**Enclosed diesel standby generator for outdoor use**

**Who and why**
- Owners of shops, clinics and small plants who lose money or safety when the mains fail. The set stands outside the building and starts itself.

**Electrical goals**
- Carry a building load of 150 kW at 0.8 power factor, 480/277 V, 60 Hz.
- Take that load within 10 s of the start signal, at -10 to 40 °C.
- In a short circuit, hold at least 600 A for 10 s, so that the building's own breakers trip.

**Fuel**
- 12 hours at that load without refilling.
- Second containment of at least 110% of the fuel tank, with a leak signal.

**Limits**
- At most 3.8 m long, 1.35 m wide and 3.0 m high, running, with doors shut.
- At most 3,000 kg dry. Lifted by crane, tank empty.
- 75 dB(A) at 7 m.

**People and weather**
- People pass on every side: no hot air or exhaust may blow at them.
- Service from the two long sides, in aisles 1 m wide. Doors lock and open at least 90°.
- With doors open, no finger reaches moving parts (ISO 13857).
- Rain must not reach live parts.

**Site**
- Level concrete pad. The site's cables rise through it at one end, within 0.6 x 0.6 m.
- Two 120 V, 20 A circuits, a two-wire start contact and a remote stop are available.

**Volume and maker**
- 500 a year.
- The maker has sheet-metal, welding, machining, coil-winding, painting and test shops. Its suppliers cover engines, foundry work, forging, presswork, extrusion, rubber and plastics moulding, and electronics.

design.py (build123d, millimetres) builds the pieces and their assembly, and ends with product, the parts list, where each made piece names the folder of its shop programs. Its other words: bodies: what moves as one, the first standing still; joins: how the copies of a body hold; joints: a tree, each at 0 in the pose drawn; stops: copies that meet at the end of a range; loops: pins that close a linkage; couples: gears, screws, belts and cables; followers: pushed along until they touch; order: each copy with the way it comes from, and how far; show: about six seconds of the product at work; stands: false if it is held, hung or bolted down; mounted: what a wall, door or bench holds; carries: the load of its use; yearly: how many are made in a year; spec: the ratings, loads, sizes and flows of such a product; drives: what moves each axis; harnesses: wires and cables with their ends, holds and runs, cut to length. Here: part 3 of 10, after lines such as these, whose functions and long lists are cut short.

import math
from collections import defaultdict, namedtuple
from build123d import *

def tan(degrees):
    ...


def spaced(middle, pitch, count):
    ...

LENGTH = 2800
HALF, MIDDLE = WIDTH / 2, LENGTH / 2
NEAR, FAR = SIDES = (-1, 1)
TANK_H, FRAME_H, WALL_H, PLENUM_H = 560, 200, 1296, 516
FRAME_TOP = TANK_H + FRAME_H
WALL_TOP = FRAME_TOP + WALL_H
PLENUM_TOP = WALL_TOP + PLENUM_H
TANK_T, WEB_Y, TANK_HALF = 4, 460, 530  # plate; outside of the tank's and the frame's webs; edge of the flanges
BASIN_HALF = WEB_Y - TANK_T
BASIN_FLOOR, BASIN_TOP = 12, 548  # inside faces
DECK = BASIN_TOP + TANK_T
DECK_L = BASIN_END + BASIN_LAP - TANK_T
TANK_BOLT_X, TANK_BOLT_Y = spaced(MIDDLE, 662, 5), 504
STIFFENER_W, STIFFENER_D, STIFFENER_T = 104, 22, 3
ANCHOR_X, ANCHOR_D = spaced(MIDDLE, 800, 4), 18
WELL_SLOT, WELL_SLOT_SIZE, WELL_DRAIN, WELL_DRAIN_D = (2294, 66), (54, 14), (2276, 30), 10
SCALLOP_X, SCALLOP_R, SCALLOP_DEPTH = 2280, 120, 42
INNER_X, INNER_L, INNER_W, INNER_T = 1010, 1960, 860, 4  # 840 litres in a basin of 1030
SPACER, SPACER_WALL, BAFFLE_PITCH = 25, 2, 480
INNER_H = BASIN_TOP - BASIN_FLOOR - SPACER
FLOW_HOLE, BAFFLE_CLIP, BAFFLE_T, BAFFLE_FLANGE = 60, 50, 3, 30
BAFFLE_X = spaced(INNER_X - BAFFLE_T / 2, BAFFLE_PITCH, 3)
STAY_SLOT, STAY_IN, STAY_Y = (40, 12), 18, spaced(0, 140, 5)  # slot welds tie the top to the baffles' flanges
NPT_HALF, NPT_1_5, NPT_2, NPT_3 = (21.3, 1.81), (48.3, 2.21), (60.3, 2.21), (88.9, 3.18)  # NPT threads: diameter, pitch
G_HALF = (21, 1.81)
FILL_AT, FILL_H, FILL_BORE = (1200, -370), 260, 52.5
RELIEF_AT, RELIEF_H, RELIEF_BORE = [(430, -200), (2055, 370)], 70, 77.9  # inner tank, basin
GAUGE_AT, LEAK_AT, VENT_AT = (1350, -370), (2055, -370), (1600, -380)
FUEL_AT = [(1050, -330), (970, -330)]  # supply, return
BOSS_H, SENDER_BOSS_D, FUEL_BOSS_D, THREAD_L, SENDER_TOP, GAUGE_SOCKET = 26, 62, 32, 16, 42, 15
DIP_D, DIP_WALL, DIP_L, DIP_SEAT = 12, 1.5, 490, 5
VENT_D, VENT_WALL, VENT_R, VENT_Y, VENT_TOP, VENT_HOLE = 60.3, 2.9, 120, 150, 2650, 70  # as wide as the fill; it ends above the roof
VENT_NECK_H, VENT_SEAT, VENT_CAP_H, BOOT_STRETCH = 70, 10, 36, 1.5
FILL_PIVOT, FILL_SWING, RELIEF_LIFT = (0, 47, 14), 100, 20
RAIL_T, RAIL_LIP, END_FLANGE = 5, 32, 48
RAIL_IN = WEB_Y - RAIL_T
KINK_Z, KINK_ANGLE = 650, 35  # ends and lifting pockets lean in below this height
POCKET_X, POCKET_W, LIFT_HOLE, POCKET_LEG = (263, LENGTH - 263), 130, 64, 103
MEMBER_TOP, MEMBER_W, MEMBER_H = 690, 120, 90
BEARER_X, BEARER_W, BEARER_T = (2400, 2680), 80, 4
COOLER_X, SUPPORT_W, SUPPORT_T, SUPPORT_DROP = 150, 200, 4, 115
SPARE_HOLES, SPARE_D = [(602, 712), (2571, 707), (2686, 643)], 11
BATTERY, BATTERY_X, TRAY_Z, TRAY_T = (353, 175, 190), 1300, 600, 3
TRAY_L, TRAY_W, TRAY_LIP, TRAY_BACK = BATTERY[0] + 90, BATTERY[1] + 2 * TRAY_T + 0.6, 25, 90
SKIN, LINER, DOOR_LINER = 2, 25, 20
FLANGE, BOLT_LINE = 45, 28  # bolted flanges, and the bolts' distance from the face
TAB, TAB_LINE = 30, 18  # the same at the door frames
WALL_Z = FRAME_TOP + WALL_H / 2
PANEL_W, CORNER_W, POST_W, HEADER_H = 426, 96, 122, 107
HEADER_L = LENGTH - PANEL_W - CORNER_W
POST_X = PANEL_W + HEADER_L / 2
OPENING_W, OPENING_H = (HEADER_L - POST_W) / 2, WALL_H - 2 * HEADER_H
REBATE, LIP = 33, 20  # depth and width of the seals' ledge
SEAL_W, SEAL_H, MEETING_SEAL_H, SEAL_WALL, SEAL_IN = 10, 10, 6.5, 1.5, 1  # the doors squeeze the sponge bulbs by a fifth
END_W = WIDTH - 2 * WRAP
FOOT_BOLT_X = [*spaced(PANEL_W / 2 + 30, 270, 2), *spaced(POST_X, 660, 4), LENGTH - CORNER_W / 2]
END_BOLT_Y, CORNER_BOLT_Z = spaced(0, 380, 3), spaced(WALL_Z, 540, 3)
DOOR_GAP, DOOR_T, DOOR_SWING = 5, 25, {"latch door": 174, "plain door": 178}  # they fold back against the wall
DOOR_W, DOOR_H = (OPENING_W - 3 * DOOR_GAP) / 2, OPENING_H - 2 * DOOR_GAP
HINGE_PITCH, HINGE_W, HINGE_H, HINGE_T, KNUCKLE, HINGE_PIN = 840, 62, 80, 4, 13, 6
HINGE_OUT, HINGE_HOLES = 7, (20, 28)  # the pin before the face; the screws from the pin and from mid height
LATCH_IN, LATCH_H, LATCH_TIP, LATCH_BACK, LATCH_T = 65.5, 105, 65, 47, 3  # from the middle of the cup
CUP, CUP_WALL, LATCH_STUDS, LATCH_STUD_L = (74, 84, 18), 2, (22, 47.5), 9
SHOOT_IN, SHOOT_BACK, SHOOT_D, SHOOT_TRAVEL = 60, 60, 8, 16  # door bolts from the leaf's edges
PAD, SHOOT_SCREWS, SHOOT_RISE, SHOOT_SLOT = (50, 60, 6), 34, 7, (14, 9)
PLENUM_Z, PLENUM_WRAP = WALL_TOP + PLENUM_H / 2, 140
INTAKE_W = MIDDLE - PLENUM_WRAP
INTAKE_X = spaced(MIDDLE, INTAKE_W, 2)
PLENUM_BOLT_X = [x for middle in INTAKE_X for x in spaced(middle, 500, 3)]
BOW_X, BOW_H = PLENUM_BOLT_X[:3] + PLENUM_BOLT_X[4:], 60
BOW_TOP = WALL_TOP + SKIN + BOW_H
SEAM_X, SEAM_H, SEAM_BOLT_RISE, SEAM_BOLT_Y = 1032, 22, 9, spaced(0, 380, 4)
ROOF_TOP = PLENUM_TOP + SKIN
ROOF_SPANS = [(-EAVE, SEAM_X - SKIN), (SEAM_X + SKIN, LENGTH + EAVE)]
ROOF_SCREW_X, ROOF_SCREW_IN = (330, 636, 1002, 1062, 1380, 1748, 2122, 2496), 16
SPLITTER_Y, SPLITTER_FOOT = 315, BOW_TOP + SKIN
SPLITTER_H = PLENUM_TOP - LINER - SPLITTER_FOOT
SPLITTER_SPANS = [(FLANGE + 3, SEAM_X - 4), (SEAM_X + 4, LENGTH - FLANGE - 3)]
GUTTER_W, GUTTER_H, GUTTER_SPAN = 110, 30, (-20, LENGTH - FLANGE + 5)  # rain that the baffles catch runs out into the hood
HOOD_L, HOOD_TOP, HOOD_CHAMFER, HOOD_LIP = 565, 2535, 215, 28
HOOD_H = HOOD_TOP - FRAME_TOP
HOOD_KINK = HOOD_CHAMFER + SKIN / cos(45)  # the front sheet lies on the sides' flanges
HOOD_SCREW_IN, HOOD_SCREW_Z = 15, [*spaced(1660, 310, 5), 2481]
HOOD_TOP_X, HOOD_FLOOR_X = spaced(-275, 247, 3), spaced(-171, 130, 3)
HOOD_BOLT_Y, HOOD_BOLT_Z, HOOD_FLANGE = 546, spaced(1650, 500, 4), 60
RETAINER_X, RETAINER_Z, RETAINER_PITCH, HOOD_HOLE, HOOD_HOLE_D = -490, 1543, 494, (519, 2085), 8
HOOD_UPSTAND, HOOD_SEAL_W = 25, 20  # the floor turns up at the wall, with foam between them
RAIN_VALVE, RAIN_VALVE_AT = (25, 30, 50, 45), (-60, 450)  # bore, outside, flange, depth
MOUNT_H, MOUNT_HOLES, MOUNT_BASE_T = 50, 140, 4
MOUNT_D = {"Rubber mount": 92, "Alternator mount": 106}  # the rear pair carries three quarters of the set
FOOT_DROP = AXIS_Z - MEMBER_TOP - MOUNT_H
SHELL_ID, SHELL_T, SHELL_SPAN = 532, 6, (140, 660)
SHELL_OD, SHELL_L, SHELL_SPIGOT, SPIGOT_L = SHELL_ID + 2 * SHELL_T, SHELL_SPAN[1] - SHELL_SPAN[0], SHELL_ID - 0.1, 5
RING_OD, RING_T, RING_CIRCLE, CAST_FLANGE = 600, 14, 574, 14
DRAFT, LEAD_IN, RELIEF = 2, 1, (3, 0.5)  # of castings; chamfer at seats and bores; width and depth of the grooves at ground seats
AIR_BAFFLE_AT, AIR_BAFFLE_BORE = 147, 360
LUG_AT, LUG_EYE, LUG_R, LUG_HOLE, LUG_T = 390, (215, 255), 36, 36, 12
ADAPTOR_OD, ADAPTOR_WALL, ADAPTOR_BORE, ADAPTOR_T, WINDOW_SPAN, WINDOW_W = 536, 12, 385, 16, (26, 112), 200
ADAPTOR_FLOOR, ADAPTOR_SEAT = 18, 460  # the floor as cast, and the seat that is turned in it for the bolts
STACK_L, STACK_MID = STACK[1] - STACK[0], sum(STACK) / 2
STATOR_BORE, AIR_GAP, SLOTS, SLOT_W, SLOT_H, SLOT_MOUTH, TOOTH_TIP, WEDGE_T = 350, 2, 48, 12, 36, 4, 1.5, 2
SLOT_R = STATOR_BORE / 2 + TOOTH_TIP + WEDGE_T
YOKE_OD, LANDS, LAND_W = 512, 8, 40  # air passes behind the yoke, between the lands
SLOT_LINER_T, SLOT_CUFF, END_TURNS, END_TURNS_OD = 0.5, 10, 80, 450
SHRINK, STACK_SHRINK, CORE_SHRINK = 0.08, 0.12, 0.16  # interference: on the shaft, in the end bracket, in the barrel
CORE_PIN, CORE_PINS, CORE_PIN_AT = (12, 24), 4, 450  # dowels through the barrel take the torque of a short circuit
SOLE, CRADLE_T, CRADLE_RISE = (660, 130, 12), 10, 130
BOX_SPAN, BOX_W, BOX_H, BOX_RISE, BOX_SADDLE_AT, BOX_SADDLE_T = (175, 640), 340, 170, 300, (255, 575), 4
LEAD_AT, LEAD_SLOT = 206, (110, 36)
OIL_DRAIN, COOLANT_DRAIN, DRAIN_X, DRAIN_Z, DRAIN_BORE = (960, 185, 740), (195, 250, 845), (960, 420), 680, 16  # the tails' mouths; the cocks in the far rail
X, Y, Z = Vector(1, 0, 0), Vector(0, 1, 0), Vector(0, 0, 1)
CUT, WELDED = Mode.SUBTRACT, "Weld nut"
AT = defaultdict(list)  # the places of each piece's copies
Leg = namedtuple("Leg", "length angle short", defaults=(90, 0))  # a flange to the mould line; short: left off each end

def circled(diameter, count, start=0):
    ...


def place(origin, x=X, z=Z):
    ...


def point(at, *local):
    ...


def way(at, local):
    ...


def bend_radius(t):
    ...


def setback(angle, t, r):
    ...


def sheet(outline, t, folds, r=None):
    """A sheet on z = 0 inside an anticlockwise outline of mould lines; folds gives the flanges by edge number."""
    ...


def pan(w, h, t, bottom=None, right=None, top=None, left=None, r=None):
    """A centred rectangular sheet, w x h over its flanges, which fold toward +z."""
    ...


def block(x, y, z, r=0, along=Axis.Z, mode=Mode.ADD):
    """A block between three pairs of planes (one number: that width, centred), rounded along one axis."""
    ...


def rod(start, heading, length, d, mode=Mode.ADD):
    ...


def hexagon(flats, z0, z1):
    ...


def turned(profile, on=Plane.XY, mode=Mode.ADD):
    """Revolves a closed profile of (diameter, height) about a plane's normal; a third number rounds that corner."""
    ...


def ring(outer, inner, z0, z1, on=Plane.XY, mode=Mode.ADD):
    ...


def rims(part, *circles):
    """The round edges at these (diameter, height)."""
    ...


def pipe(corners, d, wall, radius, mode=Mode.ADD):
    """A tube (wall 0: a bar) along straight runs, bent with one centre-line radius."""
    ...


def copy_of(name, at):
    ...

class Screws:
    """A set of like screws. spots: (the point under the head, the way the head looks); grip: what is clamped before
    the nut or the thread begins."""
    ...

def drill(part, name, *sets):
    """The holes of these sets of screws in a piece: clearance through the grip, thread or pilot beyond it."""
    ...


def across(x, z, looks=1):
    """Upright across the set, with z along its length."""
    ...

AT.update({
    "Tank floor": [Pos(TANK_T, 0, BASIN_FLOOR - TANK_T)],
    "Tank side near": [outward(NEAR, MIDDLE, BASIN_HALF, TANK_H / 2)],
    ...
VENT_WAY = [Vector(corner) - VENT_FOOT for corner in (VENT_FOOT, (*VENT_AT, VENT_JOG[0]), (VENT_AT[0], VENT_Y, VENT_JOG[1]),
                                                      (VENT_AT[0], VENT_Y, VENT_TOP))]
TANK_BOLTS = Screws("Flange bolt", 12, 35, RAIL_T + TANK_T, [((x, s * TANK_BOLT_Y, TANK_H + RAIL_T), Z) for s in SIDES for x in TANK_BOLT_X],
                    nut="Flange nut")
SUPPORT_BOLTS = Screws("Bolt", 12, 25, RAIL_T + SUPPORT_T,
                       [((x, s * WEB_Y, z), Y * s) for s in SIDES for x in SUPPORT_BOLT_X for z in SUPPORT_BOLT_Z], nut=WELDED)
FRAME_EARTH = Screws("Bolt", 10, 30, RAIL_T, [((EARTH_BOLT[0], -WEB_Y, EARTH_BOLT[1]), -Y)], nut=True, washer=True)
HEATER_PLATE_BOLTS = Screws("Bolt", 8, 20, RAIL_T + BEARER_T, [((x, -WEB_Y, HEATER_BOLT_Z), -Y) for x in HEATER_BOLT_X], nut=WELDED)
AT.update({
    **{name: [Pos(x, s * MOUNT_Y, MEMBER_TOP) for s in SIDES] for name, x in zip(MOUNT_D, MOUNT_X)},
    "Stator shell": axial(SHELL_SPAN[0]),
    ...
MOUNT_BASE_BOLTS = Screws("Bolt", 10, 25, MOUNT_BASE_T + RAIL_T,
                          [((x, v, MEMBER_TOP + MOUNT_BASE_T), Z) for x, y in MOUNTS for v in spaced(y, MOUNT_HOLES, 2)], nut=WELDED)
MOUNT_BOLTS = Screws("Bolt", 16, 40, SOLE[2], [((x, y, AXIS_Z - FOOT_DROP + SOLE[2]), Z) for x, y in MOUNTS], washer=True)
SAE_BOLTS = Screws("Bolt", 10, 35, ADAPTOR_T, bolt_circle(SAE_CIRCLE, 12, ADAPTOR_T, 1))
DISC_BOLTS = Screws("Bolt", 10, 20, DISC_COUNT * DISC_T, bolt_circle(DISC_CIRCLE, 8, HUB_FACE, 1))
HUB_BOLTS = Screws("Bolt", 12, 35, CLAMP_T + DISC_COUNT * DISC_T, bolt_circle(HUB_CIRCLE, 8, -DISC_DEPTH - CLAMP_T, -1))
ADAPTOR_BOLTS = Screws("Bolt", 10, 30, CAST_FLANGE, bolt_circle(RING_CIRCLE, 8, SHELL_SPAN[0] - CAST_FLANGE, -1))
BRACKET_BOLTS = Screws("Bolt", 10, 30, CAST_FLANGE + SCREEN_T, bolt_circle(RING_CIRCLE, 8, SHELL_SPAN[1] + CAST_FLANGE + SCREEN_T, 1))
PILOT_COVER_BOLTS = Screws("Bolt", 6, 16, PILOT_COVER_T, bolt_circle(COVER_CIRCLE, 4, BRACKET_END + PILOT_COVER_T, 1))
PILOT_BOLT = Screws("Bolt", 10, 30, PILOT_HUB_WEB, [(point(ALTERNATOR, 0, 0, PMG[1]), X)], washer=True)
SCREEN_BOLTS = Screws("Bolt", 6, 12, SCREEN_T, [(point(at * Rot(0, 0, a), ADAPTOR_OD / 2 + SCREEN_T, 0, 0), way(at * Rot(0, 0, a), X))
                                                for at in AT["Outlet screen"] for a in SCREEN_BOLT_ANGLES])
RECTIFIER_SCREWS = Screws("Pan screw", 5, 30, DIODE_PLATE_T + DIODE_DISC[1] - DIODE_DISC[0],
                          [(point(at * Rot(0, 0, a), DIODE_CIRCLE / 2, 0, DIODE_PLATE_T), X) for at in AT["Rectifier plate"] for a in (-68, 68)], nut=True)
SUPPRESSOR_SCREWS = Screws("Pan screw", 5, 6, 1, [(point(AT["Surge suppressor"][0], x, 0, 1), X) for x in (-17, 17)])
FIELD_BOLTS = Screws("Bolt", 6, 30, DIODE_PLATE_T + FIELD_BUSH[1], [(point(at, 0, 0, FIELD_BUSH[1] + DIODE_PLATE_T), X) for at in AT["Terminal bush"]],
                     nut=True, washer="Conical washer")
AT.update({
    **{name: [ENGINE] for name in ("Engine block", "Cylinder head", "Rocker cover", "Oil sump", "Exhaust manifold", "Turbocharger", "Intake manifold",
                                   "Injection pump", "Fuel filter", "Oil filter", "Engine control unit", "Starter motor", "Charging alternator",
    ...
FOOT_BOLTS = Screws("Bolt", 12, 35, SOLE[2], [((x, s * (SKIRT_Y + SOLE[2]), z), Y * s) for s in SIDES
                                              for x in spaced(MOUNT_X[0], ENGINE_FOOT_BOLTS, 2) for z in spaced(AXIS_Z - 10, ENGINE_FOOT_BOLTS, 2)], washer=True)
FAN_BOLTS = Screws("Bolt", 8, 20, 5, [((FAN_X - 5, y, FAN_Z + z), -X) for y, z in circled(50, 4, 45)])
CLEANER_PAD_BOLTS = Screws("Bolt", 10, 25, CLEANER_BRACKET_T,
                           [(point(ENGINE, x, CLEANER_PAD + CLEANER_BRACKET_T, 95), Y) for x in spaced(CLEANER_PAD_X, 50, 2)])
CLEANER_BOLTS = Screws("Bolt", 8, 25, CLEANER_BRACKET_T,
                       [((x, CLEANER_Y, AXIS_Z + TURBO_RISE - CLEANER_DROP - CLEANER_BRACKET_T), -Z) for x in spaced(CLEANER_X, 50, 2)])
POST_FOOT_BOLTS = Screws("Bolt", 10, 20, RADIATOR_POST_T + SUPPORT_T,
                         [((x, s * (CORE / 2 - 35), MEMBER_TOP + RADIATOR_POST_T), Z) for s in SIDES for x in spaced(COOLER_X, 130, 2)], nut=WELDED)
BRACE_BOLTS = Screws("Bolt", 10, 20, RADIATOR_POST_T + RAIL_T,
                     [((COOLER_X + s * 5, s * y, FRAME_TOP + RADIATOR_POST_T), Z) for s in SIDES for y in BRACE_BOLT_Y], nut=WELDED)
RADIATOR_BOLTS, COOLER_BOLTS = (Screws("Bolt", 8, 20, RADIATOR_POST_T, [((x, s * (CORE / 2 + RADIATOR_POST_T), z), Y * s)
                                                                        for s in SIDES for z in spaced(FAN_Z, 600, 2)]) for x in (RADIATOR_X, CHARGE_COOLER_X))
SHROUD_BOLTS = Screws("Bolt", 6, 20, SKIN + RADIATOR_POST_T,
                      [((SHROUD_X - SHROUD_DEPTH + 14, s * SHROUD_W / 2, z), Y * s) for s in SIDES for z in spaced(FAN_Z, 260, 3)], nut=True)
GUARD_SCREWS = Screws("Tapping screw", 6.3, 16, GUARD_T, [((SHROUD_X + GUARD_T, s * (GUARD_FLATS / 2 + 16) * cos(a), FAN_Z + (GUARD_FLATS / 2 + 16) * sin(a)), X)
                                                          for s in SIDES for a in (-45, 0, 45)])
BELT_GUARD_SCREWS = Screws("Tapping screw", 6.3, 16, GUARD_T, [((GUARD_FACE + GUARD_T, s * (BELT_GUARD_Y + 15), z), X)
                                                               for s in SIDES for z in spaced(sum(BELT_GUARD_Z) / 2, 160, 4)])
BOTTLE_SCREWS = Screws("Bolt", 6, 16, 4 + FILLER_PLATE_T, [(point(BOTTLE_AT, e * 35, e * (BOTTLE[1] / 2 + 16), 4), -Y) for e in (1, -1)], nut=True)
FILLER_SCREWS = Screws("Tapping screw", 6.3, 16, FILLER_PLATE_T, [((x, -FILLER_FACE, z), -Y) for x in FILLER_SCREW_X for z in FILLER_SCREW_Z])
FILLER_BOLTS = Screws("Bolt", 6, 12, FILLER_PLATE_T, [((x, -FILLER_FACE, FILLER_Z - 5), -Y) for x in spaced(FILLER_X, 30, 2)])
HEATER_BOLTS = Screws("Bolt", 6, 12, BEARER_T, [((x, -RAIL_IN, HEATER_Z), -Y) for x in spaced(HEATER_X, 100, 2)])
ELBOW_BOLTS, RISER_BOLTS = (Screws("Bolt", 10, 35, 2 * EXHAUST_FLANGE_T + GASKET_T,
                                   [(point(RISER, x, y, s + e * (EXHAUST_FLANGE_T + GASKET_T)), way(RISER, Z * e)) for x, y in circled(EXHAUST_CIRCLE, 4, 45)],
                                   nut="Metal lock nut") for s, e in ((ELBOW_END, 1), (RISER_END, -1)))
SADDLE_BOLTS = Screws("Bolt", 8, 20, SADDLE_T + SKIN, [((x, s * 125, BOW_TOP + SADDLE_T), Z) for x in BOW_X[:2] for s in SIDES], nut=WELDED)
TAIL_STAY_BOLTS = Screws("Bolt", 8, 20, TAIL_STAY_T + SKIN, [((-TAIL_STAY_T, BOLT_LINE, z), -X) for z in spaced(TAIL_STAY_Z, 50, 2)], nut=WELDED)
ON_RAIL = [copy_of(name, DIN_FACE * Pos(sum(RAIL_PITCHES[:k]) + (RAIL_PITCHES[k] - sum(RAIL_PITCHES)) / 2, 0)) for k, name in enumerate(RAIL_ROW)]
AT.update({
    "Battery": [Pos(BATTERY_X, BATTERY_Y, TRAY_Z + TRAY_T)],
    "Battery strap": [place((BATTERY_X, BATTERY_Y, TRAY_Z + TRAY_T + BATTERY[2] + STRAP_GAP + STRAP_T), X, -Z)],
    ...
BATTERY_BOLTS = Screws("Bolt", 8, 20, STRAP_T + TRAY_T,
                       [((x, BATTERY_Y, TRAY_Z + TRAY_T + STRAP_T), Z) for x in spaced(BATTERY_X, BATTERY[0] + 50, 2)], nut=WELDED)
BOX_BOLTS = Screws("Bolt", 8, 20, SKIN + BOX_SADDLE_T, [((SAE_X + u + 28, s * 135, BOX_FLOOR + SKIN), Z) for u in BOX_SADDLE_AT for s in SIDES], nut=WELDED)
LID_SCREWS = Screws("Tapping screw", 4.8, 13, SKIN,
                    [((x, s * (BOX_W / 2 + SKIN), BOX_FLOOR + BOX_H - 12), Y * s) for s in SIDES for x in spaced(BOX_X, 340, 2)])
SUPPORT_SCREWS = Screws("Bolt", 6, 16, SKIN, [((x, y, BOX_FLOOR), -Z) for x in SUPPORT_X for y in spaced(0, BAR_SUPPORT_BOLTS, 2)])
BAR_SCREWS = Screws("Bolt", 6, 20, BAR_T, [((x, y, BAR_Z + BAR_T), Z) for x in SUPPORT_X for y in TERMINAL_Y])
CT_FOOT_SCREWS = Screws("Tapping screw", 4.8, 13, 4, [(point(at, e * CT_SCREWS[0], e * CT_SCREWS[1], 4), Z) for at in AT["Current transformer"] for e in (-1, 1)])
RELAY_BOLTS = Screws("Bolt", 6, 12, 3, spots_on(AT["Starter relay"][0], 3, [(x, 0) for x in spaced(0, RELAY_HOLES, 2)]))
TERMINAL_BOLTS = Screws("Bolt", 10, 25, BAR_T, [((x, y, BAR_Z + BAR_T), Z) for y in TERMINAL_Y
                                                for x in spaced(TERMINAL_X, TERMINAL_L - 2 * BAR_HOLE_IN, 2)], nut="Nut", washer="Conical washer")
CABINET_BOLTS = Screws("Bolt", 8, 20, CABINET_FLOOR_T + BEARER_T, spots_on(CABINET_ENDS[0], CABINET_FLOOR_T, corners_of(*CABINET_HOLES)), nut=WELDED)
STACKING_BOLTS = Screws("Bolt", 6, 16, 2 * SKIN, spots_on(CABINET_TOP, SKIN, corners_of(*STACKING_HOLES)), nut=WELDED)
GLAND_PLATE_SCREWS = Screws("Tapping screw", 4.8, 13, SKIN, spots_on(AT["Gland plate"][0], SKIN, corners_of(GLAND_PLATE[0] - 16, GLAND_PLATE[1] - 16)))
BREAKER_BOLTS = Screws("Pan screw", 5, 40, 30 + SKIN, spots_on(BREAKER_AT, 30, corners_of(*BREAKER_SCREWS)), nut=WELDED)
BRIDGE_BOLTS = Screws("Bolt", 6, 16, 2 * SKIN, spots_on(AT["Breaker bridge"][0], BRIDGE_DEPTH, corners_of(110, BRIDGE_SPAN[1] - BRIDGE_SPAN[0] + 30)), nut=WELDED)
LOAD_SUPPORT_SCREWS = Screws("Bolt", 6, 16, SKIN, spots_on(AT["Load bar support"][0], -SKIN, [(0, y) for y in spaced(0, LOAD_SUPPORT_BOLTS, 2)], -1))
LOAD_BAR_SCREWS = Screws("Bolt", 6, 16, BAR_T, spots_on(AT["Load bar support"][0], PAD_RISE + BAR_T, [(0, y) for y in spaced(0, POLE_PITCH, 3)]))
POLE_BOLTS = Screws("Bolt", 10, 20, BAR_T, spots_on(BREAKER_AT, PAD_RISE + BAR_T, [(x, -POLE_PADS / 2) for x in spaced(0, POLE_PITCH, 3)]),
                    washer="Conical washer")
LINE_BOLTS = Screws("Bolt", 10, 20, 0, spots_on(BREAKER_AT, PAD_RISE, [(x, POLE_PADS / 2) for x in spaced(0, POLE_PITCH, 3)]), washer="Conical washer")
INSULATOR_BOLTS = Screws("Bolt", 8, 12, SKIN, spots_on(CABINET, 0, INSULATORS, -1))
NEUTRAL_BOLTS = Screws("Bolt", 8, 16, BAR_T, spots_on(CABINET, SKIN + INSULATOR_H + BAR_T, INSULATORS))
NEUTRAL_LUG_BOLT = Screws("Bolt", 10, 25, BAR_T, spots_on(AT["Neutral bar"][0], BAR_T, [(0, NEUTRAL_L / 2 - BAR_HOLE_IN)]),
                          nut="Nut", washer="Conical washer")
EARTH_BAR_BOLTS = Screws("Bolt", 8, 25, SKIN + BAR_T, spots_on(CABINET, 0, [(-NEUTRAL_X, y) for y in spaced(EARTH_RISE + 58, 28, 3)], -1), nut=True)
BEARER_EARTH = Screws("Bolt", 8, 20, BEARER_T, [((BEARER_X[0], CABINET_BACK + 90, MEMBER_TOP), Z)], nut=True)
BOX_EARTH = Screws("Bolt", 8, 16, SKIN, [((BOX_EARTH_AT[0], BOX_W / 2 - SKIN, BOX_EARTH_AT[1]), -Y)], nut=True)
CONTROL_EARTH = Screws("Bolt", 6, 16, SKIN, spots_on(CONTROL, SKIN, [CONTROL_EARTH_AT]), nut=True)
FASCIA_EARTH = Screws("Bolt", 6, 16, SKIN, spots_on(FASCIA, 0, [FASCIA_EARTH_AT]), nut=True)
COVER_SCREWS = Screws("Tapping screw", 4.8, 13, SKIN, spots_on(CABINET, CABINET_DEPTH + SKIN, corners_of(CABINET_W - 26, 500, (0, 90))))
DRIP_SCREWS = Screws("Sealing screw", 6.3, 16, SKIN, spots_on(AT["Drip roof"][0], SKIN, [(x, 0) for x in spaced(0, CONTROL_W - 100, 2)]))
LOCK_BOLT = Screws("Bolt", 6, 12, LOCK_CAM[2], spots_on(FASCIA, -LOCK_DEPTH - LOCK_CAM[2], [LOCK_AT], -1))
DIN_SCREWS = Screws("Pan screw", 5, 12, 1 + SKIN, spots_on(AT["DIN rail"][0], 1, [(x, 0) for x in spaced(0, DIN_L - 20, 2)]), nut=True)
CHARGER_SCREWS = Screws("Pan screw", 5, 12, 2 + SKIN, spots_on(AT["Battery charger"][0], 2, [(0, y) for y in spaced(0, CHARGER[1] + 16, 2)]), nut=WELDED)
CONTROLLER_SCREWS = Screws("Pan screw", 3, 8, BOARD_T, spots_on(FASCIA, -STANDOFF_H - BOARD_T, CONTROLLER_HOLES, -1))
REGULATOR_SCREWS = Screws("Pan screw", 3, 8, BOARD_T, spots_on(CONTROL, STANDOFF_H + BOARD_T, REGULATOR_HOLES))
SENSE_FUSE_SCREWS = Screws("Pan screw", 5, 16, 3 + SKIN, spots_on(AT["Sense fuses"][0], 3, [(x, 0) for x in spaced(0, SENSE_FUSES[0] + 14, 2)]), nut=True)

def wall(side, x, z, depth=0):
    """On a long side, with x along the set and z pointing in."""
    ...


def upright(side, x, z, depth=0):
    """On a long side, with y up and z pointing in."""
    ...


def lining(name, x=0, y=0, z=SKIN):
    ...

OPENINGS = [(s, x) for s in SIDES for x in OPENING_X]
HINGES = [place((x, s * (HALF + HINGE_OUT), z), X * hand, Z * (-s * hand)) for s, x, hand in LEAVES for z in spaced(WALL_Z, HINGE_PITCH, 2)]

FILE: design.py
AT.update({
    "Side panel": [wall(s, PANEL_W / 2, WALL_Z) for s in SIDES],
    "Corner post": [wall(s, LENGTH - CORNER_W / 2, WALL_Z) for s in SIDES],
    "Centre post": [wall(s, POST_X, WALL_Z) for s in SIDES],
    "Sill": [upright(s, POST_X, FRAME_TOP + HEADER_H / 2) for s in SIDES],
    "Header": [upright(s, POST_X, WALL_TOP - HEADER_H / 2) for s in SIDES],
    "Front wall": [across(0, WALL_Z)],
    "Rear wall": [across(LENGTH, WALL_Z, -1)],
    "Latch door": [wall(s, x - (DOOR_W + DOOR_GAP) / 2, WALL_Z) for s, x in OPENINGS],
    "Plain door": [wall(s, x + (DOOR_W + DOOR_GAP) / 2, WALL_Z) for s, x in OPENINGS],
    **{name: [wall(s, x, WALL_Z, REBATE) * Rot(0, 0, turn + half) * Pos(0, (span - SEAL_W) / 2 - SEAL_IN) for s, x in OPENINGS for half in (0, 180)]
       for name, turn, span in (("Door seal", 0, OPENING_H), ("Jamb seal", 90, OPENING_W))},
    "Hinge frame leaf": HINGES,
    "Hinge door leaf": HINGES,
    "Hinge plate": [at * place((leaf * HINGE_HOLES[0], HINGE_OUT + SKIN, 0), X, Y) for leaf in (1, -1) for at in HINGES],
    "Intake panel": [upright(s, x, PLENUM_Z) for s in SIDES for x in INTAKE_X],
    "Plenum front": [across(0, PLENUM_Z)],
    "Plenum rear": [across(LENGTH, PLENUM_Z, -1)],
    "Plenum bow": [across(x - BOLT_LINE, BOW_TOP - BOW_H / 2) for x in BOW_X],
    "Plenum gutter": [Pos(sum(GUTTER_SPAN) / 2, s * SPLITTER_Y, BOW_TOP) for s in SIDES],
    "Front baffle": [wall(s, sum(SPLITTER_SPANS[0]) / 2, SPLITTER_FOOT + SPLITTER_H / 2, HALF - SPLITTER_Y) for s in SIDES],
    "Rear baffle": [wall(s, sum(SPLITTER_SPANS[1]) / 2, SPLITTER_FOOT + SPLITTER_H / 2, HALF - SPLITTER_Y) for s in SIDES],
    "Front roof": [place((sum(ROOF_SPANS[0]) / 2, 0, ROOF_TOP), X, -Z)],
    "Rear roof": [place((sum(ROOF_SPANS[1]) / 2, 0, ROOF_TOP), -X, -Z)],
    "Seam cap": [Pos(SEAM_X, 0, ROOF_TOP + SEAM_H)],
    "Hood side near": [upright(NEAR, 0, FRAME_TOP)],
    "Hood side far": [upright(FAR, 0, FRAME_TOP)],
    "Hood front": [across(-HOOD_L, (FRAME_TOP + HOOD_KINK + HOOD_TOP) / 2)],
    "Hood seal": [across(-SKIN, FRAME_TOP + SKIN + HOOD_UPSTAND - HOOD_SEAL_W / 2)],
    "Rain valve": [Pos(RAIN_VALVE_AT[0], s * RAIN_VALVE_AT[1], FRAME_TOP + SKIN) for s in SIDES],
    "Hood grille": [place((-HOOD_L / 2 - SKIN, 0, HOOD_TOP + SKIN), X, -Z)],
    "Liner retainer": [wall(s, RETAINER_X, RETAINER_Z, SKIN) for s in SIDES],
    "Hood side liner": [wall(s, RETAINER_X + TAB / 2, FRAME_TOP + (HOOD_H + HOOD_CHAMFER / 2) / 2, SKIN) for s in SIDES],
    "Front roof liner": [place((sum(SPLITTER_SPANS[0]) / 2, 0, PLENUM_TOP), X, -Z)],
    "Rear roof liner": [place((sum(SPLITTER_SPANS[1]) / 2, 0, PLENUM_TOP), X, -Z)],
})
LATCHES = lining("Latch door", DOOR_W / 2 - LATCH_IN, 0, 0)
SHOOTS = [at * Rot(0, 0, turn) * Pos(0, DOOR_H / 2 - SHOOT_BACK) for at in lining("Plain door", SHOOT_IN - DOOR_W / 2, 0, SKIN + PAD[2])
          for turn in (0, 180)]
AT.update({
    "Latch cup": LATCHES,
    "Latch paddle": LATCHES,
    "Latch bolt": LATCHES,
    "Door bolt pad": SHOOTS,
    "Door bolt case": SHOOTS,
    "Door bolt pin": SHOOTS,
    "Meeting seal": lining("Plain door", -DOOR_W / 2, 0, REBATE - SEAL_H - SEAL_W / 2),
    "Latch door liner": lining("Latch door"),
    "Plain door liner": lining("Plain door"),
    "Side liner": lining("Side panel"),
    "Rear liner": lining("Rear wall"),
    "Plenum rear liner": lining("Plenum rear"),
    "Intake liner": lining("Intake panel", 0, -PLENUM_H / 2 + BOW_H + 6),
    **{f"{name} liner": [Pos(0, 0, GUTTER_H / 2) * at for at in lining(name, z=-LINER)] for name in ("Front baffle", "Rear baffle")},
    "Hood front liner": lining("Hood front"),
})
LATCH_NUTS = [[copy_of("Lock nut M4", at * Pos(i * LATCH_STUDS[0], k * LATCH_STUDS[1], SKIN)) for i in (-1, 1) for k in (-1, 1)] for at in LATCHES]


def seam(spots, sheets=2, nut=WELDED):
    """M6 bolts through flanges that lie on each other."""
    return Screws("Bolt", 6, 16, sheets * SKIN, spots, nut)


def hinge_screws(leaf):
    return Screws("Button screw", 5, 16, HINGE_T + SKIN,
                  [(point(at, leaf * HINGE_HOLES[0], HINGE_OUT - HINGE_T, e * HINGE_HOLES[1]), way(at, -Y)) for at in HINGES for e in (-1, 1)])


def tappers(spots):
    return Screws("Tapping screw", 6.3, 16, SKIN, spots)


BOLT_Y, END_LINES = HALF - BOLT_LINE, (BOLT_LINE, LENGTH - BOLT_LINE)
END_SPOTS = [(x, y) for x in END_LINES for y in END_BOLT_Y]
WALL_FOOT_BOLTS, END_FOOT_BOLTS = (Screws("Bolt", 8, 20, SKIN + RAIL_T, [((x, y, FRAME_TOP + SKIN), Z) for x, y in spots], nut=WELDED)
                                   for spots in ([(x, s * BOLT_Y) for s in SIDES for x in FOOT_BOLT_X], END_SPOTS))
CORNER_BOLTS = seam([((x, s * (END_W / 2 - SKIN), z), Y * -s) for x in END_LINES for s in SIDES for z in CORNER_BOLT_Z])
JAMB_BOLTS = seam([((POST_X + e * (HEADER_L / 2 - SKIN), s * (HALF - TAB_LINE), z), X * -e)
                   for s in SIDES for e in (-1, 1) for z in spaced(WALL_Z, WALL_H - HEADER_H, 2)])
POST_BOLTS = seam([((x, s * (HALF - TAB_LINE), WALL_Z + e * (OPENING_H / 2 + SKIN)), Z * e)
                   for s in SIDES for e in (-1, 1) for x in spaced(POST_X, POST_W / 2, 2)])
BOW_BOLTS = seam([((x, s * BOLT_Y, WALL_TOP - SKIN), -Z) for s in SIDES for x in BOW_X], 3)
PLENUM_BOLTS = seam([((x, y, WALL_TOP - SKIN), -Z) for x, y in [(PLENUM_BOLT_X[3], s * BOLT_Y) for s in SIDES] + END_SPOTS])
INTAKE_BOLTS = seam([((x + SKIN, s * BOLT_Y, z), X) for s in SIDES for x in spaced(MIDDLE, INTAKE_W, 3) for z in spaced(PLENUM_Z, 420, 2)])
BAFFLE_SCREWS = Screws("Sealing screw", 6.3, 16, 2 * SKIN, [((x, s * (SPLITTER_Y - BOLT_LINE), SPLITTER_FOOT + SKIN), Z) for s in SIDES for x in BOW_X])
SEAM_BOLTS = seam([((SEAM_X - SKIN, y, ROOF_TOP + SEAM_BOLT_RISE), -X) for y in SEAM_BOLT_Y], nut=True)
ROOF_SCREWS = Screws("Sealing screw", 6.3, 16, SKIN,
                     [((x, y, ROOF_TOP), Z) for x, y in [(x, s * (HALF - ROOF_SCREW_IN)) for s in SIDES for x in ROOF_SCREW_X] + END_SPOTS])
HOOD_BOLTS = seam([((SKIN, s * HOOD_BOLT_Y, z), X) for s in SIDES for z in HOOD_BOLT_Z[:-1]])  # reached from the doors, past the radiator
HOOD_HEAD_BOLTS = seam([((-SKIN, s * BOLT_Y, HOOD_BOLT_Z[-1]), -X) for s in SIDES])  # just under the grille
HOOD_SCREWS = tappers([((HOOD_SCREW_IN - HOOD_L, s * HALF, z), Y * s) for s in SIDES for z in HOOD_SCREW_Z]
                      + [((x, s * (HALF - TAB_LINE), FRAME_TOP), -Z) for s in SIDES for x in HOOD_FLOOR_X])
HOOD_TOP_SCREWS = tappers([((x, s * (HALF - ROOF_SCREW_IN), HOOD_TOP + SKIN), Z) for s in SIDES for x in HOOD_TOP_X])
RETAINER_SCREWS = Screws("Tapping screw", 4.8, 13, SKIN,
                         [((RETAINER_X, s * HALF, z), Y * s) for s in SIDES for z in spaced(RETAINER_Z, RETAINER_PITCH, 3)])
FRAME_LEAF_SCREWS, DOOR_LEAF_SCREWS = hinge_screws(1), hinge_screws(-1)
SHOOT_CASE_SCREWS = Screws("Pan screw", 5, 8, 3, [(point(at, x, 0, 3), way(at, Z)) for at in SHOOTS for x in spaced(0, SHOOT_SCREWS, 2)])


# ==================== Pieces ====================

# ---- Base tank

def make_tank_floor():
    with BuildPart() as p:
        with BuildSketch():
            Rectangle(DECK_L, 2 * BASIN_HALF, align=(Align.MIN, Align.CENTER))
        extrude(amount=TANK_T)
    return p.part


def make_tank_side_near():
    reach = TANK_HALF - BASIN_HALF
    with BuildPart() as p:
        pan(LENGTH - 2 * TANK_T, TANK_H, TANK_T, bottom=reach, top=reach)
        with BuildSketch(Plane((-MIDDLE, -TANK_H / 2, 0))):
            with Locations(WELL_SLOT):
                SlotOverall(*WELL_SLOT_SIZE)
            with Locations(WELL_DRAIN):
                Circle(WELL_DRAIN_D / 2)
        extrude(amount=TANK_T, mode=CUT)
        with BuildSketch(Plane.XZ.offset(TANK_H / 2)):
            with Locations([(x - MIDDLE, TANK_BOLT_Y - BASIN_HALF) for x in ANCHOR_X]):
                Circle(ANCHOR_D / 2)
            with Locations((SCALLOP_X - MIDDLE, reach + SCALLOP_R - SCALLOP_DEPTH)):
                Circle(SCALLOP_R)
        extrude(amount=-TANK_T, mode=CUT)
        drill(p, "Tank side near", TANK_BOLTS)
    return p.part


def make_tank_side_far():
    near = make_tank_side_near()
    with BuildPart() as p:
        mirror(near, Plane.YZ)
    return p.part


def make_tank_end():
    with BuildPart() as p:
        with BuildSketch():
            RectangleRounded(2 * TANK_HALF, TANK_H, 2)
        extrude(amount=TANK_T)
    return p.part


def make_tank_bulkhead():
    with BuildPart() as p:
        with BuildSketch():
            Rectangle(2 * BASIN_HALF, BASIN_TOP - BASIN_FLOOR, align=(Align.CENTER, Align.MIN))
        extrude(amount=TANK_T)
    return p.part


def make_tank_stiffener():
    with BuildPart() as p:
        pan(STIFFENER_W, TANK_H - 4 * TANK_T, STIFFENER_T, left=STIFFENER_D, right=STIFFENER_D)
    return p.part

def make_tank_spacer():
    with BuildPart() as p:
        with BuildSketch():
            RectangleRounded(SPACER, SPACER, 2 * SPACER_WALL)
            RectangleRounded(SPACER - 2 * SPACER_WALL, SPACER - 2 * SPACER_WALL, SPACER_WALL, mode=CUT)
        extrude(amount=INNER_W / 2, both=True)
    return p.part


def make_inner_tank_shell():
    with BuildPart() as p:
        pan(INNER_L, INNER_W, INNER_T, bottom=INNER_H, top=INNER_H)
    return p.part


def make_inner_tank_end():
    with BuildPart() as p:
        with BuildSketch() as s:
            Rectangle(INNER_W - 2 * INNER_T, INNER_H - INNER_T, align=(Align.CENTER, Align.MAX))
            fillet(s.vertices().group_by(Axis.Y)[0], bend_radius(INNER_T) + 0.5)
        extrude(amount=INNER_T)
    return p.part


def make_tank_baffle():
    half, depth, clip = INNER_W / 2 - INNER_T, INNER_H - INNER_T, BAFFLE_CLIP
    right = [(half - clip, -depth), (half, clip - depth), (half, -clip), (half - clip, -2 * BAFFLE_T - 4), (half - clip, 0)]  # fuel passes below, vapour above
    with BuildPart() as p:
        sheet(right + [(-y, z) for y, z in right[::-1]], BAFFLE_T, {len(right) - 1: BAFFLE_FLANGE})
        with BuildSketch(), Locations((0, -INNER_H / 2)), GridLocations(INNER_W / 4, INNER_H / 3, 4, 2):
            Circle(FLOW_HOLE / 2)
        extrude(amount=BAFFLE_T, mode=CUT)
    return p.part


def make_tank_top():
    ports = [([FILL_AT, VENT_AT], FILL_BORE), (RELIEF_AT, RELIEF_BORE), ([GAUGE_AT, LEAK_AT], NPT_1_5[0] + 1), (FUEL_AT, DIP_D + 10)]
    with BuildPart() as p:
        with BuildSketch():
            Rectangle(DECK_L, 2 * BASIN_HALF, align=(Align.MIN, Align.CENTER))
            for spots, d in ports:
                with Locations([(x - TANK_T, y) for x, y in spots]):
                    Circle(d / 2, mode=CUT)
            with Locations([(x + STAY_IN - TANK_T, y) for x in BAFFLE_X for y in STAY_Y]):
                SlotOverall(*STAY_SLOT, rotation=90, mode=CUT)
        extrude(amount=TANK_T)
    return p.part


def neck(thread, bore, height):
    with BuildPart() as p:
        ring(thread[0], bore, 0, height)
        chamfer(rims(p, (thread[0], height)), 2)
    return p.part


def make_fill_neck():
    return neck(NPT_2, FILL_BORE, FILL_H)  # 2 in NPT at the top


def make_relief_neck():
    return neck(NPT_3, RELIEF_BORE, RELIEF_H)  # 3 in NPT at the top


def make_vent_neck():
    return neck(NPT_2, FILL_BORE, VENT_NECK_H)  # 2 in NPT at the top


def make_sender_boss():
    with BuildPart() as p:
        ring(SENDER_BOSS_D, NPT_1_5[0], 0, BOSS_H)  # 1 1/2 in NPT
        chamfer(rims(p, (SENDER_BOSS_D, BOSS_H), (NPT_1_5[0], BOSS_H)), LEAD_IN)
    return p.part


def make_fuel_boss():
    with BuildPart() as p:
        ring(FUEL_BOSS_D, DIP_D + 0.2, 0, BOSS_H)
        rod((0, 0, DIP_SEAT), Z, BOSS_H, NPT_HALF[0], CUT)  # 1/2 in NPT
        chamfer(rims(p, (FUEL_BOSS_D, BOSS_H)), LEAD_IN)
    return p.part


def make_dip_tube():
    with BuildPart() as p:
        ring(DIP_D, DIP_D - 2 * DIP_WALL, -DIP_L, 0)
    return p.part


def make_fill_cap_collar():
    with BuildPart() as p:
        turned([(NPT_2[0], -THREAD_L), (74, -THREAD_L), (74, 10), (FILL_BORE, 10), (FILL_BORE, 0), (NPT_2[0], 0)])
        for e in (-1, 1):
            block((e * 7, e * 12), (34, 54), (-2, 10))
            block((e * 7, e * 12), (41, 54), (10, 20))
        rod((-12, *FILL_PIVOT[1:]), X, 24, 4)
        block(16, (-54, -34), (5, 10))  # padlock lug
        rod((0, -46, 5), Z, 5, 8, CUT)
    return p.part


def make_fill_cap_lid():
    with BuildPart() as p:
        turned([(0, 10), (76, 10), (76, 16), (56, 21), (0, 22)])
        block(13.6, (-54, 47), (10, 18))
        rod((-6.8, *FILL_PIVOT[1:]), X, 13.6, 9)
        rod((-7, *FILL_PIVOT[1:]), X, 14, 4.2, CUT)
        rod((0, -46, 10), Z, 8, 8, CUT)
    return p.part


def make_emergency_vent_body():
    with BuildPart() as p:
        turned([(NPT_3[0], -THREAD_L), (104, -THREAD_L), (104, 25), (RELIEF_BORE, 25), (RELIEF_BORE, 0), (NPT_3[0], 0)])
        block(90, 14, (8, 16))
        turned([(0, 16), (10, 16), (10, 45 + RELIEF_LIFT), (20, 45 + RELIEF_LIFT), (20, 50 + RELIEF_LIFT), (0, 50 + RELIEF_LIFT)])
    return p.part


def make_emergency_vent_lid():
    with BuildPart() as p:
        turned([(10.2, 25), (106, 25), (106, 18), (116, 18), (116, 36), (60, 45), (10.2, 45)])
    return p.part


def sender_socket(x):
    """Deutsch DT, two ways."""
    block((x - 8, x + 8), 21, (12, SENDER_TOP), 3)
    block((x - 6, x + 6), 17, (SENDER_TOP - 15, SENDER_TOP), mode=CUT)
    for along in spaced(x, 4.5, 2):
        rod((along, 0, SENDER_TOP - 15), Z, 14, 1.6)


def make_level_gauge():
    with BuildPart() as p:
        rod((0, 0, 0), -Z, THREAD_L, NPT_1_5[0])
        hexagon(55, 0, 12)
        turned([(0, 12), (52, 12), (52, 26), (44, 26), (44, 24), (0, 24)])
        sender_socket(GAUGE_SOCKET)
        rod((0, 0, 0), -Z, 510, 10)
        rod((0, 0, -120), -Z, 50, 38)
    return p.part


def make_leak_switch():
    depth = DECK + BOSS_H - BASIN_FLOOR - 6
    with BuildPart() as p:
        rod((0, 0, 0), -Z, THREAD_L, NPT_1_5[0])
        hexagon(55, 0, 12)
        sender_socket(0)
        rod((0, 0, 0), -Z, depth, 8)
        rod((0, 0, 4 - depth), Z, 28, 30)
    return p.part


def make_vent_union():
    with BuildPart() as p:
        rod((0, 0, 0), Z, 30, 72)
        hexagon(75, -THREAD_L, VENT_SEAT)
        hexagon(80, 22, 50)
        Hole(FILL_BORE / 2)
        rod((0, 0, 0), -Z, THREAD_L, NPT_2[0], CUT)
        rod((0, 0, VENT_SEAT), Z, 40, VENT_D, CUT)
    return p.part


def make_hose_tail():
    with BuildPart() as p:
        rod((0, 0, 0), -Z, THREAD_L - 2, NPT_HALF[0])
        hexagon(24, 0, 10)
        rod((0, 0, 10), Z, 28, 10)
        Hole(3.5)
    return p.part


def make_vent_pipe():
    with BuildPart() as p:
        pipe(VENT_WAY, VENT_D, VENT_WALL, VENT_R)
    return p.part


def grommet(hole, bore, wall):
    half = wall / 2
    with BuildPart() as p:
        turned([(bore, -half - 3), (hole + 6, -half - 3, 2), (hole + 6, half + 3, 2), (bore, half + 3)])
        ring(hole + 8, hole, -half, half, mode=CUT)
    return p.part


def make_vent_boot():
    bore = VENT_D - BOOT_STRETCH
    with BuildPart() as p:
        turned([(92, 0), (130, 0), (130, 3), (96, 3), (bore + 6, 28), (bore + 6, 38), (bore, 38), (bore, 27)])
    return p.part


def make_vent_cap():
    with BuildPart() as p:
        turned([(VENT_D, -25), (70, -25), (70, 30), (104, 28), (104, -4), (110, -4), (110, 31, 4), (0, VENT_CAP_H), (0, 32), (54, 30), (54, 0), (VENT_D, 0)])
        with PolarLocations(30, 4), Locations((0, 0, 15)):
            Box(20, 30, 24, mode=CUT)  # screened windows under the skirt
    return p.part


# ---- Base frame

def rail(name, hand, *sets):
    with BuildPart() as p:
        pan(LENGTH - 2 * RAIL_T, FRAME_H, RAIL_T, bottom=TANK_HALF - RAIL_IN, top=[HALF - RAIL_IN, RAIL_LIP])
        with BuildSketch():
            with Locations([(hand * (x - MIDDLE), z - TANK_H - FRAME_H / 2) for x, z in SPARE_HOLES]):
                Circle(SPARE_D / 2)
        extrude(amount=RAIL_T, mode=CUT)
        drill(p, name, TANK_BOLTS, SUPPORT_BOLTS, BRACE_BOLTS, WALL_FOOT_BOLTS, *sets)
    return p.part


def make_frame_rail_near():
    return rail("Frame rail near", 1, FRAME_EARTH, HEATER_PLATE_BOLTS)


def make_frame_rail_far():
    with BuildPart() as p:
        add(rail("Frame rail far", -1))
        for x in DRAIN_X:
            rod((MIDDLE - x, DRAIN_Z - TANK_H - FRAME_H / 2, 0), Z, RAIL_T, G_HALF[0] + 1, CUT)
    return p.part


def make_frame_end():
    relief = FRAME_H - 3 * RAIL_T
    right = [(TANK_HALF, 0), (HALF, KINK_Z - TANK_H), (HALF, FRAME_H), (RAIL_IN, FRAME_H), (RAIL_IN, relief),
             (RAIL_IN - 6, relief), (RAIL_IN - 6, FRAME_H)]
    with BuildPart() as p:
        sheet(right + [(-y, z) for y, z in right[::-1]], RAIL_T, {len(right) - 1: END_FLANGE})
        drill(p, "Frame end", END_FOOT_BOLTS)
    return p.part


def make_mount_member():
    with BuildPart() as p:
        pan(MEMBER_W, 2 * RAIL_IN, RAIL_T, left=MEMBER_H, right=MEMBER_H)
        drill(p, "Mount member", MOUNT_BASE_BOLTS)
    return p.part


def make_cabinet_bearer():
    with BuildPart() as p:
        pan(BEARER_W, 2 * RAIL_IN, BEARER_T, left=MEMBER_H / 2, right=MEMBER_H / 2)
        drill(p, "Cabinet bearer", CABINET_BOLTS, BEARER_EARTH)
    return p.part


def make_lifting_gusset():
    front, top, clip = HALF - RAIL_T - WEB_Y, FRAME_H - RAIL_T, 8
    kink = KINK_Z - TANK_H + RAIL_T * tan(KINK_ANGLE / 2)
    with BuildPart() as p:
        with BuildSketch() as s:
            Polygon((clip, RAIL_T), (front - (kink - RAIL_T) * tan(KINK_ANGLE), RAIL_T), (front, kink), (front, top - clip),
                    (front - clip, top), (clip, top), (0, top - clip), (0, RAIL_T + clip), align=None)
            fillet(s.vertices().sort_by_distance((front, kink))[0], 2 * RAIL_T)
        extrude(amount=RAIL_T)
    return p.part


def make_lifting_plate():
    half, top, start = POCKET_W / 2, FRAME_TOP - RAIL_LIP - KINK_Z, setback(KINK_ANGLE, RAIL_T, bend_radius(RAIL_T))
    bend = Axis((0, start, bend_radius(RAIL_T) + RAIL_T), -X)
    with BuildPart() as p:
        sheet([(-half, 0), (half, 0), (half, top), (-half, top)], RAIL_T, {0: Leg(POCKET_LEG, KINK_ANGLE)})
        # The hook's hole runs through the bend, square to the plate on both sides of it.
        with BuildSketch(Plane((0, start, 0)), mode=Mode.PRIVATE) as upper:
            Circle(LIFT_HOLE / 2)
            Rectangle(LIFT_HOLE, LIFT_HOLE, align=(Align.CENTER, Align.MAX), mode=CUT)
        half_hole = extrude(upper.sketch, amount=RAIL_T, mode=CUT)
        add(half_hole.rotate(Axis((0, start, 0), Z), 180).rotate(bend, KINK_ANGLE), mode=CUT)
        with BuildSketch(Plane.XZ.offset(-start)):
            Rectangle(LIFT_HOLE, 3 * RAIL_T)
        revolve(axis=bend, revolution_arc=KINK_ANGLE, mode=CUT)
    return p.part


def make_battery_tray():
    with BuildPart() as p:
        pan(TRAY_L, TRAY_W, TRAY_T, TRAY_LIP, TRAY_LIP, TRAY_BACK, TRAY_LIP)
        drill(p, "Battery tray", BATTERY_BOLTS)
    return p.part


def make_radiator_support():
    with BuildPart() as p:
        pan(SUPPORT_W, 2 * RAIL_IN, SUPPORT_T, SUPPORT_DROP, MEMBER_H / 2, SUPPORT_DROP, MEMBER_H / 2)
        drill(p, "Radiator support", SUPPORT_BOLTS, POST_FOOT_BOLTS)
    return p.part


# ---- Alternator: stator

def mount(name):
    d = MOUNT_D[name]
    with BuildPart() as p:
        block(d + 4, MOUNT_HOLES + 30, (0, MOUNT_BASE_T), 30)
        turned([(0, MOUNT_BASE_T), (d, MOUNT_BASE_T), (d - 14, MOUNT_H - 16), (d - 2, MOUNT_H - 16), (d - 2, MOUNT_H - 5), (d - 12, MOUNT_H), (0, MOUNT_H)])
        drill(p, name, MOUNT_BASE_BOLTS, MOUNT_BOLTS)
    return p.part


def make_rubber_mount():
    return mount("Rubber mount")


def make_alternator_mount():
    return mount("Alternator mount")


def core_pin_holes(name):
    """Where each dowel enters a piece, and its heading."""
    return [(at.position, way(at, Z)) for pin in AT["Core pin"] for at in [AT[name][0].inverse() * pin]]


def make_stator_shell():
    with BuildPart() as p:
        ring(SHELL_OD, SHELL_ID, 0, SHELL_L)
        chamfer(rims(p, (SHELL_ID, 0), (SHELL_ID, SHELL_L)), LEAD_IN)
        with BuildSketch(Plane((0, 0, LEAD_AT - SHELL_SPAN[0]), x_dir=X, z_dir=Y)):
            SlotOverall(*LEAD_SLOT)
        extrude(amount=SHELL_OD, mode=CUT)
        for start, heading in core_pin_holes("Stator shell"):
            rod(start, heading, CORE_PIN[1], CORE_PIN[0], CUT)
    return p.part


def make_air_baffle():
    with BuildPart() as p:
        ring(SHELL_ID - 0.4, AIR_BAFFLE_BORE, 0, SKIN)
    return p.part


def make_lifting_lug():
    eye = Vector(LUG_EYE)
    with BuildPart() as p:
        with BuildSketch():
            SlotCenterPoint(eye / 2, eye, 2 * LUG_R)
            Circle(SHELL_OD / 2, mode=CUT)
            with Locations(eye):
                Circle(LUG_HOLE / 2, mode=CUT)
        extrude(amount=LUG_T / 2, both=True)
    return p.part


def make_stator_ring():
    with BuildPart() as p:
        ring(RING_OD, SHELL_OD + 0.4, 0, RING_T)
        with Locations(circled(RING_CIRCLE, 8, 22.5)):
            Hole(10 / 2)  # M10
    return p.part


def make_stator_cradle():
    foot = SOLE[2] - FOOT_DROP
    with BuildPart() as p:
        with BuildSketch():
            with Locations((0, foot)):
                Trapezoid(SOLE[0] - 20, CRADLE_RISE, 60, align=(Align.CENTER, Align.MIN))
            Circle(SHELL_OD / 2, mode=CUT)
        extrude(amount=CRADLE_T)
    return p.part


def make_stator_sole():
    with BuildPart() as p:
        with BuildSketch():
            RectangleRounded(*SOLE[:2], 8)
        extrude(amount=SOLE[2])
        drill(p, "Stator sole", MOUNT_BOLTS)
    return p.part


def make_box_saddle():
    half = BOX_W / 2 - 20
    with BuildPart() as p:
        sheet([(-half, BOX_RISE - 90), (half, BOX_RISE - 90), (half, BOX_RISE), (-half, BOX_RISE)], BOX_SADDLE_T, {2: 45})
        rod((0, 0, 0), Z, BOX_SADDLE_T, SHELL_OD, CUT)
        drill(p, "Box saddle", BOX_BOLTS)
    return p.part


def slotted_stack(outer, bore, length, slots, mouth):
    """Laminations with half-closed slots; mouth: its width, and the radius of the air gap."""
    count, width, r0, r1 = slots
    with BuildPart() as p:
        ring(outer, bore, -length / 2, length / 2)
        with PolarLocations((r0 + r1) / 2, count):
            Box(r1 - r0, width, length, mode=CUT)
        with PolarLocations(mouth[1], count):
            Box(12, mouth[0], length, mode=CUT)
    return p.part


def slot_winding(length, slots, heads, overhang):
    """The room that a winding fills: a bar in each slot, and the end turns between two diameters."""
    count, width, r0, r1 = slots
    with BuildPart() as p:
        with BuildSketch(Plane.XZ), Locations([(sum(heads) / 4, z) for z in spaced(0, length + overhang, 2)]):
            RectangleRounded((heads[1] - heads[0]) / 2, overhang, 1)
        revolve(axis=Axis.Z)
        with PolarLocations((r0 + r1) / 2, count):
            Box(r1 - r0, width, length + 4)
    return p.part


def stator_stack(stock=0):
    with BuildPart() as p:
        add(slotted_stack(SHELL_ID + CORE_SHRINK + stock, STATOR_BORE, STACK_L, (SLOTS, SLOT_W, SLOT_R - WEDGE_T, SLOT_R + SLOT_H),
                          (SLOT_MOUTH, STATOR_BORE / 2)))
        with BuildSketch():
            Circle(SHELL_OD / 2)
            Circle(YOKE_OD / 2, mode=CUT)
            with PolarLocations(YOKE_OD / 2, LANDS, 180 / LANDS):
                Rectangle(2 * LAND_W, LAND_W, mode=CUT)
        extrude(amount=STACK_L / 2, both=True, mode=CUT)
    return p.part


def make_stator_core():
    with BuildPart() as p:
        add(stator_stack())
        for start, heading in core_pin_holes("Stator core"):
            rod(start, heading, CORE_PIN[1], CORE_PIN[0], CUT)
    return p.part


def make_slot_liner():
    # Open while the coils go in, then lapped shut: drawn as a closed sleeve
    with BuildPart() as p:
        with BuildSketch():
            Rectangle(SLOT_H, SLOT_W)
            Rectangle(SLOT_H - 2 * SLOT_LINER_T, SLOT_W - 2 * SLOT_LINER_T, mode=CUT)
        extrude(amount=STACK_L / 2 + SLOT_CUFF - 2, both=True)
    return p.part


def make_slot_wedge():
    with BuildPart() as p:
        with BuildSketch():
            Rectangle(WEDGE_T, SLOT_W - 0.2)
        extrude(amount=STACK_L / 2, both=True)
    return p.part


def make_stator_winding():
    """Double layer, two-thirds pitch, 4 turns a coil in two paths: 32 turns a phase give 277 V at 39 mWb."""
    slots = (SLOTS, SLOT_W - 2 * SLOT_LINER_T, SLOT_R + SLOT_LINER_T, SLOT_R + SLOT_H - SLOT_LINER_T)
    return slot_winding(STACK_L + 2 * SLOT_CUFF, slots, (2 * SLOT_R + 2, END_TURNS_OD), END_TURNS)


def adaptor_room():
    """The adaptor's cored inside, from its mouth down to the floor."""
    mouth, top = ADAPTOR_OD - 2 * ADAPTOR_WALL, SHELL_SPAN[0] + SPIGOT_L
    return [(mouth, top), (mouth - 2 * (top - ADAPTOR_FLOOR) * tan(DRAFT), ADAPTOR_FLOOR, 6)]


def adaptor_windows(mode):
    """Air leaves here, and a spanner reaches the coupling."""
    with BuildSketch(*[Plane.YZ.rotated((0, 0, 30 + 60 * k)).offset(ADAPTOR_SEAT / 2 - 10) for k in range(6)]) as windows:
        with Locations((0, sum(WINDOW_SPAN) / 2)):
            RectangleRounded(WINDOW_W, WINDOW_SPAN[1] - WINDOW_SPAN[0], 16)
    extrude(windows.sketch, amount=80, mode=mode)
